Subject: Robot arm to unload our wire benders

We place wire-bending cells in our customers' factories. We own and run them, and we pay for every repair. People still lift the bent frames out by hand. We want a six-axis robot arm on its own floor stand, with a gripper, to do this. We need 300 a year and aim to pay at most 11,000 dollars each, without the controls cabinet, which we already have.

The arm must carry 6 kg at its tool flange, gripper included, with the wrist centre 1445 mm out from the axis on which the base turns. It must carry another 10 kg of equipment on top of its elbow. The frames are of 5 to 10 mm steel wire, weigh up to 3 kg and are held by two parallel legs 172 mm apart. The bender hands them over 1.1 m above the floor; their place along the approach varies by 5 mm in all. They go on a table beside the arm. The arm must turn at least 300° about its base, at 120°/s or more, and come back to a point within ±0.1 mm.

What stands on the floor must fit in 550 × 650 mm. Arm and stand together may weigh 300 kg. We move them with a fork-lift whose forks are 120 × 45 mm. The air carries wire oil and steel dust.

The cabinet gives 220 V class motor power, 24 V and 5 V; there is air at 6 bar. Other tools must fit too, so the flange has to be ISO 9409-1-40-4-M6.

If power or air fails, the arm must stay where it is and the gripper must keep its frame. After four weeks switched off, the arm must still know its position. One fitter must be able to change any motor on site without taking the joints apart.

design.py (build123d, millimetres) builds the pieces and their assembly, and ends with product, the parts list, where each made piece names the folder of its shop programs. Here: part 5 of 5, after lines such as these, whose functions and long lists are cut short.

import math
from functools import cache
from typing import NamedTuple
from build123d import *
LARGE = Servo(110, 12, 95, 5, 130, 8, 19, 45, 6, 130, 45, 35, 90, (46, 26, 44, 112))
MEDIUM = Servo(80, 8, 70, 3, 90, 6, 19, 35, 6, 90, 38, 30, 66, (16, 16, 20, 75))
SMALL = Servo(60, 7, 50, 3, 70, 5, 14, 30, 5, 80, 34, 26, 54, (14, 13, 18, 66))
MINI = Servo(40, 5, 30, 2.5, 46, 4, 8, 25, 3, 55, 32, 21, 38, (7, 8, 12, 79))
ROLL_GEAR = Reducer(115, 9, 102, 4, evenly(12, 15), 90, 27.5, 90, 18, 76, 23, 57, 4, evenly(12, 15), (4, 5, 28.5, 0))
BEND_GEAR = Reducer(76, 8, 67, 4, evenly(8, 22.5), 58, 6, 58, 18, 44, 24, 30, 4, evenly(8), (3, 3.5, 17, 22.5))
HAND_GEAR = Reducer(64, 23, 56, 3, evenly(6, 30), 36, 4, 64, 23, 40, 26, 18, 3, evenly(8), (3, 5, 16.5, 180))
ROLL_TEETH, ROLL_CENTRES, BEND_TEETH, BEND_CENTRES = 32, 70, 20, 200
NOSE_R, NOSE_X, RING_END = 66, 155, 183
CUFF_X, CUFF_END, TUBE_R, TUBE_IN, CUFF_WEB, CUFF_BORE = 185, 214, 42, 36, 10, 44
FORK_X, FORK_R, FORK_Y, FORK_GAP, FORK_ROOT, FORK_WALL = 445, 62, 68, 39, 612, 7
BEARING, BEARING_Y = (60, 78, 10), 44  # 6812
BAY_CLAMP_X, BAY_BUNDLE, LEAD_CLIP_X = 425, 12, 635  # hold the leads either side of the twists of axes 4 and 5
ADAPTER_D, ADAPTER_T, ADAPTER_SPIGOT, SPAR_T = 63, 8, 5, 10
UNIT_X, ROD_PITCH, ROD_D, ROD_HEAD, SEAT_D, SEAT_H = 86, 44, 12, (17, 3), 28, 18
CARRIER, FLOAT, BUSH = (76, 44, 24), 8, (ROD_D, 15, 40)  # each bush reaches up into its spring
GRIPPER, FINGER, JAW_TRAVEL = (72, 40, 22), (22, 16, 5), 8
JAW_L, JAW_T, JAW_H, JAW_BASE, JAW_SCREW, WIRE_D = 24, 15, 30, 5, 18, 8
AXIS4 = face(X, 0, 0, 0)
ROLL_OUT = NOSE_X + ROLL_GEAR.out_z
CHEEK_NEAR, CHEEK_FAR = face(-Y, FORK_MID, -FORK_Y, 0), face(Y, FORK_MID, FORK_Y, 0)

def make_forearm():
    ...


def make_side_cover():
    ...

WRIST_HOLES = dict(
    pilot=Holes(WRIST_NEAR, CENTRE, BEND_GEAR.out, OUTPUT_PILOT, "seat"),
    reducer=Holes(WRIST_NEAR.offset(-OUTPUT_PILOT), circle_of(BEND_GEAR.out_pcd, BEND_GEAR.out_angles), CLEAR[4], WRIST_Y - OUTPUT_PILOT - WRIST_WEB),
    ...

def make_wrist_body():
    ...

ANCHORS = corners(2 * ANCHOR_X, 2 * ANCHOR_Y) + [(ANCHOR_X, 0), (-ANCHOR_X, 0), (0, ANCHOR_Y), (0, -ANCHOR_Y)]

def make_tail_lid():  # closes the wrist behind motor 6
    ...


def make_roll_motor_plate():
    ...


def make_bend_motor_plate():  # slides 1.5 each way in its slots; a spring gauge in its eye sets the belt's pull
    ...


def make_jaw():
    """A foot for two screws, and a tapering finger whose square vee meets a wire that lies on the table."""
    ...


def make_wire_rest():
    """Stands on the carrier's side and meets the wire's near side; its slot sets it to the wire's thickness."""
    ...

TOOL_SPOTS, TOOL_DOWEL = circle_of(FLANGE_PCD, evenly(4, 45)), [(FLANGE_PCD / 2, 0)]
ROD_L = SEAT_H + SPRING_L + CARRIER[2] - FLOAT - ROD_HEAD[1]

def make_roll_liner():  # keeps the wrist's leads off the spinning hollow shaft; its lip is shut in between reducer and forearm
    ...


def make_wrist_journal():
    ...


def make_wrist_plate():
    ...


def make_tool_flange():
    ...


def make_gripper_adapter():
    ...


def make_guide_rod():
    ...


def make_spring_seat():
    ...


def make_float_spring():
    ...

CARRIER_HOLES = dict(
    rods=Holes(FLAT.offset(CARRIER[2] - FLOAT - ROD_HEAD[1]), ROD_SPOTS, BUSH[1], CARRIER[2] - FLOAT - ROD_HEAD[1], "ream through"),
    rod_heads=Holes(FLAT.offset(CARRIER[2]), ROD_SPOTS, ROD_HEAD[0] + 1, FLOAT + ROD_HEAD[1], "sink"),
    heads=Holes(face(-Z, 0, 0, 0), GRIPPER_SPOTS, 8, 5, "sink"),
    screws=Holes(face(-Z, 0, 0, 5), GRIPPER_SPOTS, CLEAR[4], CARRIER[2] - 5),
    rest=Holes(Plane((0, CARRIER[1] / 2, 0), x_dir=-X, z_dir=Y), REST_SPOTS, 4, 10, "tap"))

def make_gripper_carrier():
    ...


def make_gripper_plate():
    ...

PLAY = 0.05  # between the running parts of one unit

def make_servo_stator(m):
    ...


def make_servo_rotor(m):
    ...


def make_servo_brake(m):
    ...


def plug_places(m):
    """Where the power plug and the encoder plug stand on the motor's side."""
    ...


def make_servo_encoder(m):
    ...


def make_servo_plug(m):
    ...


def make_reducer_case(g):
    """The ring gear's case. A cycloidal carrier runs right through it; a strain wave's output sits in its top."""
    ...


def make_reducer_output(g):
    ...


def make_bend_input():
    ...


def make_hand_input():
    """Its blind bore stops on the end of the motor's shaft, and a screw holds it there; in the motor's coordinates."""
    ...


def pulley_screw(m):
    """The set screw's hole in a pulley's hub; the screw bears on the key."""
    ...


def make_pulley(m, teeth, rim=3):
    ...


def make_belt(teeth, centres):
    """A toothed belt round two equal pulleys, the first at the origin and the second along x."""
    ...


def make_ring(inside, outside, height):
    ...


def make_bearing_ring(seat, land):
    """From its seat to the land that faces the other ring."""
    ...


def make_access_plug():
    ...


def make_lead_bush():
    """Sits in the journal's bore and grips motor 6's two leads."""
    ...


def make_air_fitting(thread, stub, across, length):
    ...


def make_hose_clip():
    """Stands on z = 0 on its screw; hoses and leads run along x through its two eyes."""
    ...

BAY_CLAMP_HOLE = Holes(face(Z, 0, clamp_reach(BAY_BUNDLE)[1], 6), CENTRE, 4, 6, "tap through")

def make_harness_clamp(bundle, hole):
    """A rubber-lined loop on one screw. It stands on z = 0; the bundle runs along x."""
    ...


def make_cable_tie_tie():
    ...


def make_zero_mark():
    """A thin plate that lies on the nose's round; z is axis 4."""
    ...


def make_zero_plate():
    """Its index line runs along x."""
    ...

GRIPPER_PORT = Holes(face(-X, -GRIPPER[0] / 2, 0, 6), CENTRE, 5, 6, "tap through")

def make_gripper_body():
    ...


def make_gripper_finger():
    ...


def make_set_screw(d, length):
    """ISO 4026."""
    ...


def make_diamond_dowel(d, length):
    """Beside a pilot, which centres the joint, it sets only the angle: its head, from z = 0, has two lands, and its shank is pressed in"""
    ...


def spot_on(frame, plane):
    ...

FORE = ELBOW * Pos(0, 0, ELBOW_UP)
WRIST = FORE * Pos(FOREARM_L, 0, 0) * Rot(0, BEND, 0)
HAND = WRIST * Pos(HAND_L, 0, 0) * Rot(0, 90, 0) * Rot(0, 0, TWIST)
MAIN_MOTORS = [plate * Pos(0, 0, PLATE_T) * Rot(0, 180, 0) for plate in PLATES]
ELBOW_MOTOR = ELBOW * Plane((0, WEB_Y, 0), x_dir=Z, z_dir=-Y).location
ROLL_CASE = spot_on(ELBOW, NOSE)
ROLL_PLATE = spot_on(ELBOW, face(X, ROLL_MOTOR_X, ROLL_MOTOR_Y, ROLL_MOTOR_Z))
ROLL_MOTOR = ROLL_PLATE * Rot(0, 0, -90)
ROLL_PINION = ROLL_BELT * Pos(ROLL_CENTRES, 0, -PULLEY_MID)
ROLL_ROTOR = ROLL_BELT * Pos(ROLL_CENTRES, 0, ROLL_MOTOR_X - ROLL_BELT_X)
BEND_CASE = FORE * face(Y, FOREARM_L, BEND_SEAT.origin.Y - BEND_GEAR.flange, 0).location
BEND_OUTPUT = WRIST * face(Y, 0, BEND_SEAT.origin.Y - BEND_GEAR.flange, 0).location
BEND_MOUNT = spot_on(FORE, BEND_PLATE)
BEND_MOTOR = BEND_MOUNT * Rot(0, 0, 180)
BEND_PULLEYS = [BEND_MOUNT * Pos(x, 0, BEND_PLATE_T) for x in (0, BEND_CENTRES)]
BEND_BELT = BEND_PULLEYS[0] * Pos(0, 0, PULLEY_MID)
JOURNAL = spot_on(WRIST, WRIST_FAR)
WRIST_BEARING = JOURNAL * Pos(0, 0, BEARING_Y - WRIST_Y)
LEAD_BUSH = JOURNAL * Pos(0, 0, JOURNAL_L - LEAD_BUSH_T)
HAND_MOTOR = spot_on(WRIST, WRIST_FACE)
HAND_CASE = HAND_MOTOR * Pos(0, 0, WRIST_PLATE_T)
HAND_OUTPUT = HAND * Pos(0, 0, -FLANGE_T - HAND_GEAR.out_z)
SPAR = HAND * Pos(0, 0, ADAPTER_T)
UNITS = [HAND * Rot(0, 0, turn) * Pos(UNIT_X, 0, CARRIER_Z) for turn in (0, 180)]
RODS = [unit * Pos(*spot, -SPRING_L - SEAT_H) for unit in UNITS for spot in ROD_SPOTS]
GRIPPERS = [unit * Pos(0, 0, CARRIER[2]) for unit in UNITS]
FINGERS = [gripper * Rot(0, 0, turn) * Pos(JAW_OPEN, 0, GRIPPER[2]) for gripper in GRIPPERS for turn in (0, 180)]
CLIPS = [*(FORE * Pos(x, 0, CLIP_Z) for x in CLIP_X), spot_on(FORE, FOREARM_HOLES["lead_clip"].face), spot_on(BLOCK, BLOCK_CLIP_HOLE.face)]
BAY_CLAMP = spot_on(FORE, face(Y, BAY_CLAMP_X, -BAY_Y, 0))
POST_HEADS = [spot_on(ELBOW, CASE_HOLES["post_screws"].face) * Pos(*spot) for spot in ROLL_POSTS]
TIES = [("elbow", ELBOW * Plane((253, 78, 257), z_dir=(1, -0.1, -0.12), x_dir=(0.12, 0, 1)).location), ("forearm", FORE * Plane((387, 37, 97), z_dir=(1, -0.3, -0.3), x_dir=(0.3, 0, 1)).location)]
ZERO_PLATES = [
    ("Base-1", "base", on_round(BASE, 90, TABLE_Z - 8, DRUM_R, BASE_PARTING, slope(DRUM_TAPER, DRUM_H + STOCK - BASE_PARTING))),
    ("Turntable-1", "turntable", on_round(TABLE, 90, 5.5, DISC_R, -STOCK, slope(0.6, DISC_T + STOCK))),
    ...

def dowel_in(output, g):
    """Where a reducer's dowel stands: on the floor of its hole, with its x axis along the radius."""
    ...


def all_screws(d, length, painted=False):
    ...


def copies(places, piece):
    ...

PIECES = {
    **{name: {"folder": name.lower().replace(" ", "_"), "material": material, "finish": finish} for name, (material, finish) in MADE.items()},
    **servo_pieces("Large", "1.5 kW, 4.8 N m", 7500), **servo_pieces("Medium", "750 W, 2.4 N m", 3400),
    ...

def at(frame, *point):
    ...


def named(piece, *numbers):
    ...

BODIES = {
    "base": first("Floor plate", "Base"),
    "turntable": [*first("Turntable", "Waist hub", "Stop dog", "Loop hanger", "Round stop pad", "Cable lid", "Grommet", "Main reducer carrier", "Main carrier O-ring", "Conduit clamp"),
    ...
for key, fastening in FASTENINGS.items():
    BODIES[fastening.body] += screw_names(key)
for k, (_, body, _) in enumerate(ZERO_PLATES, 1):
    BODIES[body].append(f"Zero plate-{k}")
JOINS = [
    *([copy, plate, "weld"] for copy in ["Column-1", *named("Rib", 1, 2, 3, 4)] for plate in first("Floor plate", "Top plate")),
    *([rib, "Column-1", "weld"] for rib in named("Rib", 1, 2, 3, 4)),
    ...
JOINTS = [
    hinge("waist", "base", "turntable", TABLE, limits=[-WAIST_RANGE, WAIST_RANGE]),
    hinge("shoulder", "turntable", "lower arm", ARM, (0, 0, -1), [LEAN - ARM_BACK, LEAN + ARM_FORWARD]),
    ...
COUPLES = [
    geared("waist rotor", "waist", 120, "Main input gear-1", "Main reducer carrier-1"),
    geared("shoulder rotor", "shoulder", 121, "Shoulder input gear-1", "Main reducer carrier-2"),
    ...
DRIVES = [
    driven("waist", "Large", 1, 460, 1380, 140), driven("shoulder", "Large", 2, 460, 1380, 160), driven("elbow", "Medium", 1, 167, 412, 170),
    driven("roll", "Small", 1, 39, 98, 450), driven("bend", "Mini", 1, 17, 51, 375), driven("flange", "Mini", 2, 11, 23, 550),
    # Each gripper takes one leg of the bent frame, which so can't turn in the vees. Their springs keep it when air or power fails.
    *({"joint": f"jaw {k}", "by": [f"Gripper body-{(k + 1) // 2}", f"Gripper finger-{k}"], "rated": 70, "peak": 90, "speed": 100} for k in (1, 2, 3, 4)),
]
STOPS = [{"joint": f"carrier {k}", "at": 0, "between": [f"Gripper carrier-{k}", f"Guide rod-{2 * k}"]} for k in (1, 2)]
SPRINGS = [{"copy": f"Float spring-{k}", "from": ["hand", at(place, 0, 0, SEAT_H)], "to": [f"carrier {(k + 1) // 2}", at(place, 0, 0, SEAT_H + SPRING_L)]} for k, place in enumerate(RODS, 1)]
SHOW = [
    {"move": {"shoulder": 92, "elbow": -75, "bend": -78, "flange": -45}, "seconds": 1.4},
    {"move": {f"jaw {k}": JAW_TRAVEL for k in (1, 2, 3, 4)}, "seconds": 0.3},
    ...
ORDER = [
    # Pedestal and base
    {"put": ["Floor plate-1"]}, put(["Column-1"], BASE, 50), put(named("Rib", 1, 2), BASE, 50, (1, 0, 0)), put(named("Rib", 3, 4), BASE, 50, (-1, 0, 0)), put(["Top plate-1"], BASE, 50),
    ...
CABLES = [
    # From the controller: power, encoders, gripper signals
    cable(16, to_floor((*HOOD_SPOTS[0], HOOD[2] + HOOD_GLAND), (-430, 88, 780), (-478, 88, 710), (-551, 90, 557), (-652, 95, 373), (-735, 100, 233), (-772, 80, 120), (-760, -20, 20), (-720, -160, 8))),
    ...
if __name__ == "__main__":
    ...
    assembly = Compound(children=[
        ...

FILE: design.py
        ROLL_PLATE * make_roll_motor_plate(),  # Roll motor plate-1
        *copies(POST_HEADS, make_ring(5.3, 10, 1)),  # Washer M5
        *copies([spot_on(FORE, AXIS4.offset(x)) * Rot(0, 0, 166) for x in (RING_END - 15.5, CUFF_X + 0.5)], make_zero_mark()),  # Zero mark
        *copies([place for *_, place in ZERO_PLATES], make_zero_plate()),  # Zero plate
        *copies([place * Rot(90, 0, 0) for _, place in TIES], make_cable_tie_tie()),  # Cable tie
        dowel_in(ROLL_CASE, ROLL_GEAR) * make_diamond_dowel(4, 10),  # Dowel 4x10-1
        *copies([dowel_in(BEND_OUTPUT, BEND_GEAR), dowel_in(HAND_OUTPUT, HAND_GEAR)], make_diamond_dowel(3, 10)),  # Dowel 3x10
        FORE * make_forearm(),  # Forearm-1
        spot_on(FORE, AXIS4.offset(ROLL_OUT)) * make_roll_liner(),  # Roll liner-1
        spot_on(FORE, AXIS4.offset(FORK_ROOT)) * make_access_plug(),  # Access plug-1
        *copies([spot_on(FORE, cheek) for cheek in (CHEEK_NEAR, CHEEK_FAR)], make_side_cover()),  # Side cover
        *copies(CLIPS, make_hose_clip()),  # Hose clip
        BAY_CLAMP * make_harness_clamp(BAY_BUNDLE, BAY_CLAMP_HOLE),  # Bay clamp-1
        BEND_CASE * make_reducer_case(BEND_GEAR),  # Bend reducer case-1
        BEND_OUTPUT * make_reducer_output(BEND_GEAR),  # Bend reducer output-1
        BEND_CASE * make_bend_input(),  # Bend wave generator-1
        BEND_MOUNT * make_bend_motor_plate(),  # Bend motor plate-1
        BEND_PULLEYS[0] * make_pulley(MINI, BEND_TEETH),  # Bend pulley-1
        BEND_PULLEYS[1] * make_pulley(MINI, BEND_TEETH, rim=0),  # Bend input pulley-1
        BEND_BELT * make_belt(BEND_TEETH, BEND_CENTRES),  # Bend belt-1
        *copies([spot_on(pulley, pulley_screw(m).face) for pulley, m in zip([ROLL_PINION, *BEND_PULLEYS], (SMALL, MINI, MINI))], make_set_screw(4, 6)),  # Set screw M4x6
        WRIST * make_wrist_body(),  # Wrist body-1
        spot_on(WRIST, WRIST_HOLES["tail"].face) * make_tail_lid(),  # Tail lid-1
        JOURNAL * make_wrist_journal(),  # Wrist journal-1
        LEAD_BUSH * make_lead_bush(),  # Lead bush-1
        WRIST_BEARING * make_bearing_ring(BEARING[0], BEARING[0] + 6),  # Wrist bearing inner ring-1
        WRIST_BEARING * make_bearing_ring(BEARING[1], BEARING[0] + 6 + 2 * PLAY),  # Wrist bearing outer ring-1
        HAND_MOTOR * make_wrist_plate(),  # Wrist plate-1
        HAND_CASE * make_reducer_case(HAND_GEAR),  # Hand reducer case-1
        HAND_OUTPUT * make_reducer_output(HAND_GEAR),  # Hand reducer output-1
        HAND_MOTOR * make_hand_input(),  # Hand wave generator-1
        HAND * make_tool_flange(),  # Tool flange-1
        HAND * Pos(*TOOL_DOWEL[0], ADAPTER_T + SPAR_T) * Rot(180, 0, 0) * make_diamond_dowel(6, 28),  # Dowel 6x28-1
        HAND * make_gripper_adapter(),  # Gripper adapter-1
        SPAR * make_gripper_plate(),  # Gripper plate-1
        *copies(RODS, make_guide_rod()),  # Guide rod
        *copies(RODS, make_spring_seat()),  # Spring seat
        *copies([place * Pos(0, 0, SEAT_H) for place in RODS], make_float_spring()),  # Float spring
        *copies(UNITS, make_gripper_carrier()),  # Gripper carrier
        *copies([spot_on(unit, CARRIER_HOLES["rest"].face) for unit in UNITS], make_wire_rest()),  # Wire rest
        *copies([place * Pos(0, 0, ROD_L - 0.5 - BUSH[2]) for place in RODS], make_ring(*BUSH)),  # Guide bush
        *copies(GRIPPERS, make_gripper_body()),  # Gripper body
        *copies([spot_on(place, GRIPPER_PORT.face) for place in GRIPPERS], make_air_fitting(5, 4, 10, 16)),  # Air fitting
        *copies(FINGERS, make_gripper_finger()),  # Gripper finger
        *copies([place * Pos(0, JAW_T / 2, FINGER[2]) * Rot(90, 0, 0) for place in FINGERS], make_jaw()),  # Jaw
        *copies(MAIN_MOTORS, make_servo_stator(LARGE)),  # Large servo stator
        *copies(MAIN_MOTORS, make_servo_rotor(LARGE)),  # Large servo rotor
        *copies(MAIN_MOTORS, make_servo_brake(LARGE)),  # Large servo brake
        *copies(MAIN_MOTORS, make_servo_encoder(LARGE)),  # Large servo encoder
        *copies([motor * plug for motor in MAIN_MOTORS for plug in plug_places(LARGE)], make_servo_plug(LARGE)),  # Large servo plug
        *copies([ELBOW_MOTOR], make_servo_stator(MEDIUM)),  # Medium servo stator
        *copies([ELBOW_MOTOR], make_servo_rotor(MEDIUM)),  # Medium servo rotor
        *copies([ELBOW_MOTOR], make_servo_brake(MEDIUM)),  # Medium servo brake
        *copies([ELBOW_MOTOR], make_servo_encoder(MEDIUM)),  # Medium servo encoder
        *copies([motor * plug for motor in [ELBOW_MOTOR] for plug in plug_places(MEDIUM)], make_servo_plug(MEDIUM)),  # Medium servo plug
        *copies([ROLL_MOTOR], make_servo_stator(SMALL)),  # Small servo stator
        *copies([ROLL_ROTOR], make_servo_rotor(SMALL)),  # Small servo rotor
        *copies([ROLL_MOTOR], make_servo_brake(SMALL)),  # Small servo brake
        *copies([ROLL_MOTOR], make_servo_encoder(SMALL)),  # Small servo encoder
        *copies([motor * plug for motor in [ROLL_MOTOR] for plug in plug_places(SMALL)], make_servo_plug(SMALL)),  # Small servo plug
        *copies([BEND_MOTOR, HAND_MOTOR], make_servo_stator(MINI)),  # Mini servo stator
        *copies([BEND_MOUNT, HAND_MOTOR], make_servo_rotor(MINI)),  # Mini servo rotor
        *copies([BEND_MOTOR, HAND_MOTOR], make_servo_brake(MINI)),  # Mini servo brake
        *copies([BEND_MOTOR, HAND_MOTOR], make_servo_encoder(MINI)),  # Mini servo encoder
        *copies([motor * plug for motor in [BEND_MOTOR, HAND_MOTOR] for plug in plug_places(MINI)], make_servo_plug(MINI)),  # Mini servo plug
        *all_screws(3, 6),  # Screw M3x6
        *all_screws(3, 8),  # Screw M3x8
        *all_screws(3, 10),  # Screw M3x10
        *all_screws(3, 20),  # Screw M3x20
        *all_screws(3, 25),  # Screw M3x25
        *all_screws(3, 45),  # Screw M3x45
        *all_screws(4, 8),  # Screw M4x8
        *all_screws(4, 10),  # Screw M4x10
        *all_screws(4, 12),  # Screw M4x12
        *all_screws(4, 14),  # Screw M4x14
        *all_screws(4, 16),  # Screw M4x16
        *all_screws(4, 18),  # Screw M4x18
        *all_screws(4, 20),  # Screw M4x20
        *all_screws(4, 25),  # Screw M4x25
        *all_screws(4, 30),  # Screw M4x30
        *all_screws(5, 12),  # Screw M5x12
        *all_screws(5, 16),  # Screw M5x16
        *all_screws(5, 40),  # Screw M5x40
        *all_screws(6, 12),  # Screw M6x12
        *all_screws(6, 18),  # Screw M6x18
        *all_screws(6, 20),  # Screw M6x20
        *all_screws(6, 25),  # Screw M6x25
        *all_screws(6, 30),  # Screw M6x30
        *all_screws(6, 55),  # Screw M6x55
        *all_screws(6, 90),  # Screw M6x90
        *all_screws(6, 130),  # Screw M6x130
        *all_screws(8, 20),  # Screw M8x20
        *all_screws(8, 25),  # Screw M8x25
        *all_screws(8, 30),  # Screw M8x30
        *all_screws(8, 35),  # Screw M8x35
        *all_screws(8, 50),  # Screw M8x50
        *all_screws(10, 20),  # Screw M10x20
        *all_screws(10, 40),  # Screw M10x40
        *all_screws(16, 45),  # Screw M16x45
        *all_screws(4, 16, painted=True),  # Painted screw M4x16
        *all_screws(6, 30, painted=True),  # Painted screw M6x30
        *all_screws(8, 40, painted=True),  # Painted screw M8x40
        *all_screws(10, 40, painted=True),  # Painted screw M10x40
    ])

    product = {
        "name": "Six-axis industrial robot arm on a pedestal, with twin gripper", "yearly": 300,
        "pieces": PIECES, "bodies": BODIES, "joins": JOINS, "joints": JOINTS, "couples": COUPLES, "stops": STOPS, "springs": SPRINGS, "drives": DRIVES,
        "tools": [{"on": "Tool flange-1", "at": at(HAND, 0, 0, 0), "payload_kg": 6}],
        "carries": [{"on": ["Tool flange-1"], "newtons": 60}, {"on": ["Elbow housing-1"], "newtons": 100}],
        # Supply rails, all but the last from the controller's cabinet (3 x 380 V, 4 kVA), which is left out:
        #   310 V DC link, 15 A, from a 3 x 220 V transformer, two contactors and a rectifier: six servo drivers
        #   24 V DC, 3 A: six brakes, each on its driver's brake output (0.8 A axes 1 and 2, 0.4 A axis 3, 0.3 A axes 4 to 6)
        #   24 V DC, 1 A: two valves on digital outputs (0.04 A each), two jaw switches on digital inputs
        #   5 V DC, 0.2 A from each driver: its encoder, on a serial pair
        #   3.6 V, 0.12 mA from the battery board, fused and held to 36 mA by a resistor: the encoders' turn counters, by cable 25
        # Axis, driver (rated and peak current), cables for motor and brake, cables for the encoder:
        #   1: 6 and 18 A; 1, 4; 2, 5              2: 6 and 18 A; 1, 6; 2, 7             3: 4 and 12 A; 1, 9, 13; 2, 10, 14
        #   4: 2.6 and 8 A; 1, 9, 15; 2, 10, 16    5: 1 and 3 A; 1, 9, 17; 2, 10, 18     6: 1 and 3 A; 1, 9, 19; 2, 10, 20
        # Phases: 1 mm2 for motors 1 and 2 and 0.75 for motor 3, on two 10 A poles each; 0.5 for motor 4; 0.25 for motors 5 and 6. There is no fan.
        # Earth: each motor's lead has a core to its frame, which earths turntable, elbow housing, forearm and wrist. Cable 26 earths the connector plate
        # and strap 27 the base, which is bolted on bare faces to the pedestal. The lower arm holds nothing live: the trunks pass it sheathed, in a plastic conduit.
        # Valves and jaw switches: cables 3, 11, 23 and 24. 8 is the conduit, 29 the waist loop's sleeve.
        # Air, 6 bar: the first bulkhead, tube 12, the valves, tubes 21 and 22, the grippers, which it opens.
        # The stop buttons on cabinet and pendant open both contactors and the brakes' rail, so the drives die and the springs brake.
        # The cabinet also holds the breaker and each rail's fuse. The robot works inside a fence whose gate lies in the stop circuit.
        "cables": CABLES, "order": ORDER, "show": SHOW,
        "stands": False, "mounted": ["Floor plate-1", *named("Anchor", *range(1, len(ANCHORS) + 1))],
        "spec": {"grams": 270000, "mates": [["Tool flange-1", "PCD 40"]]},
    }
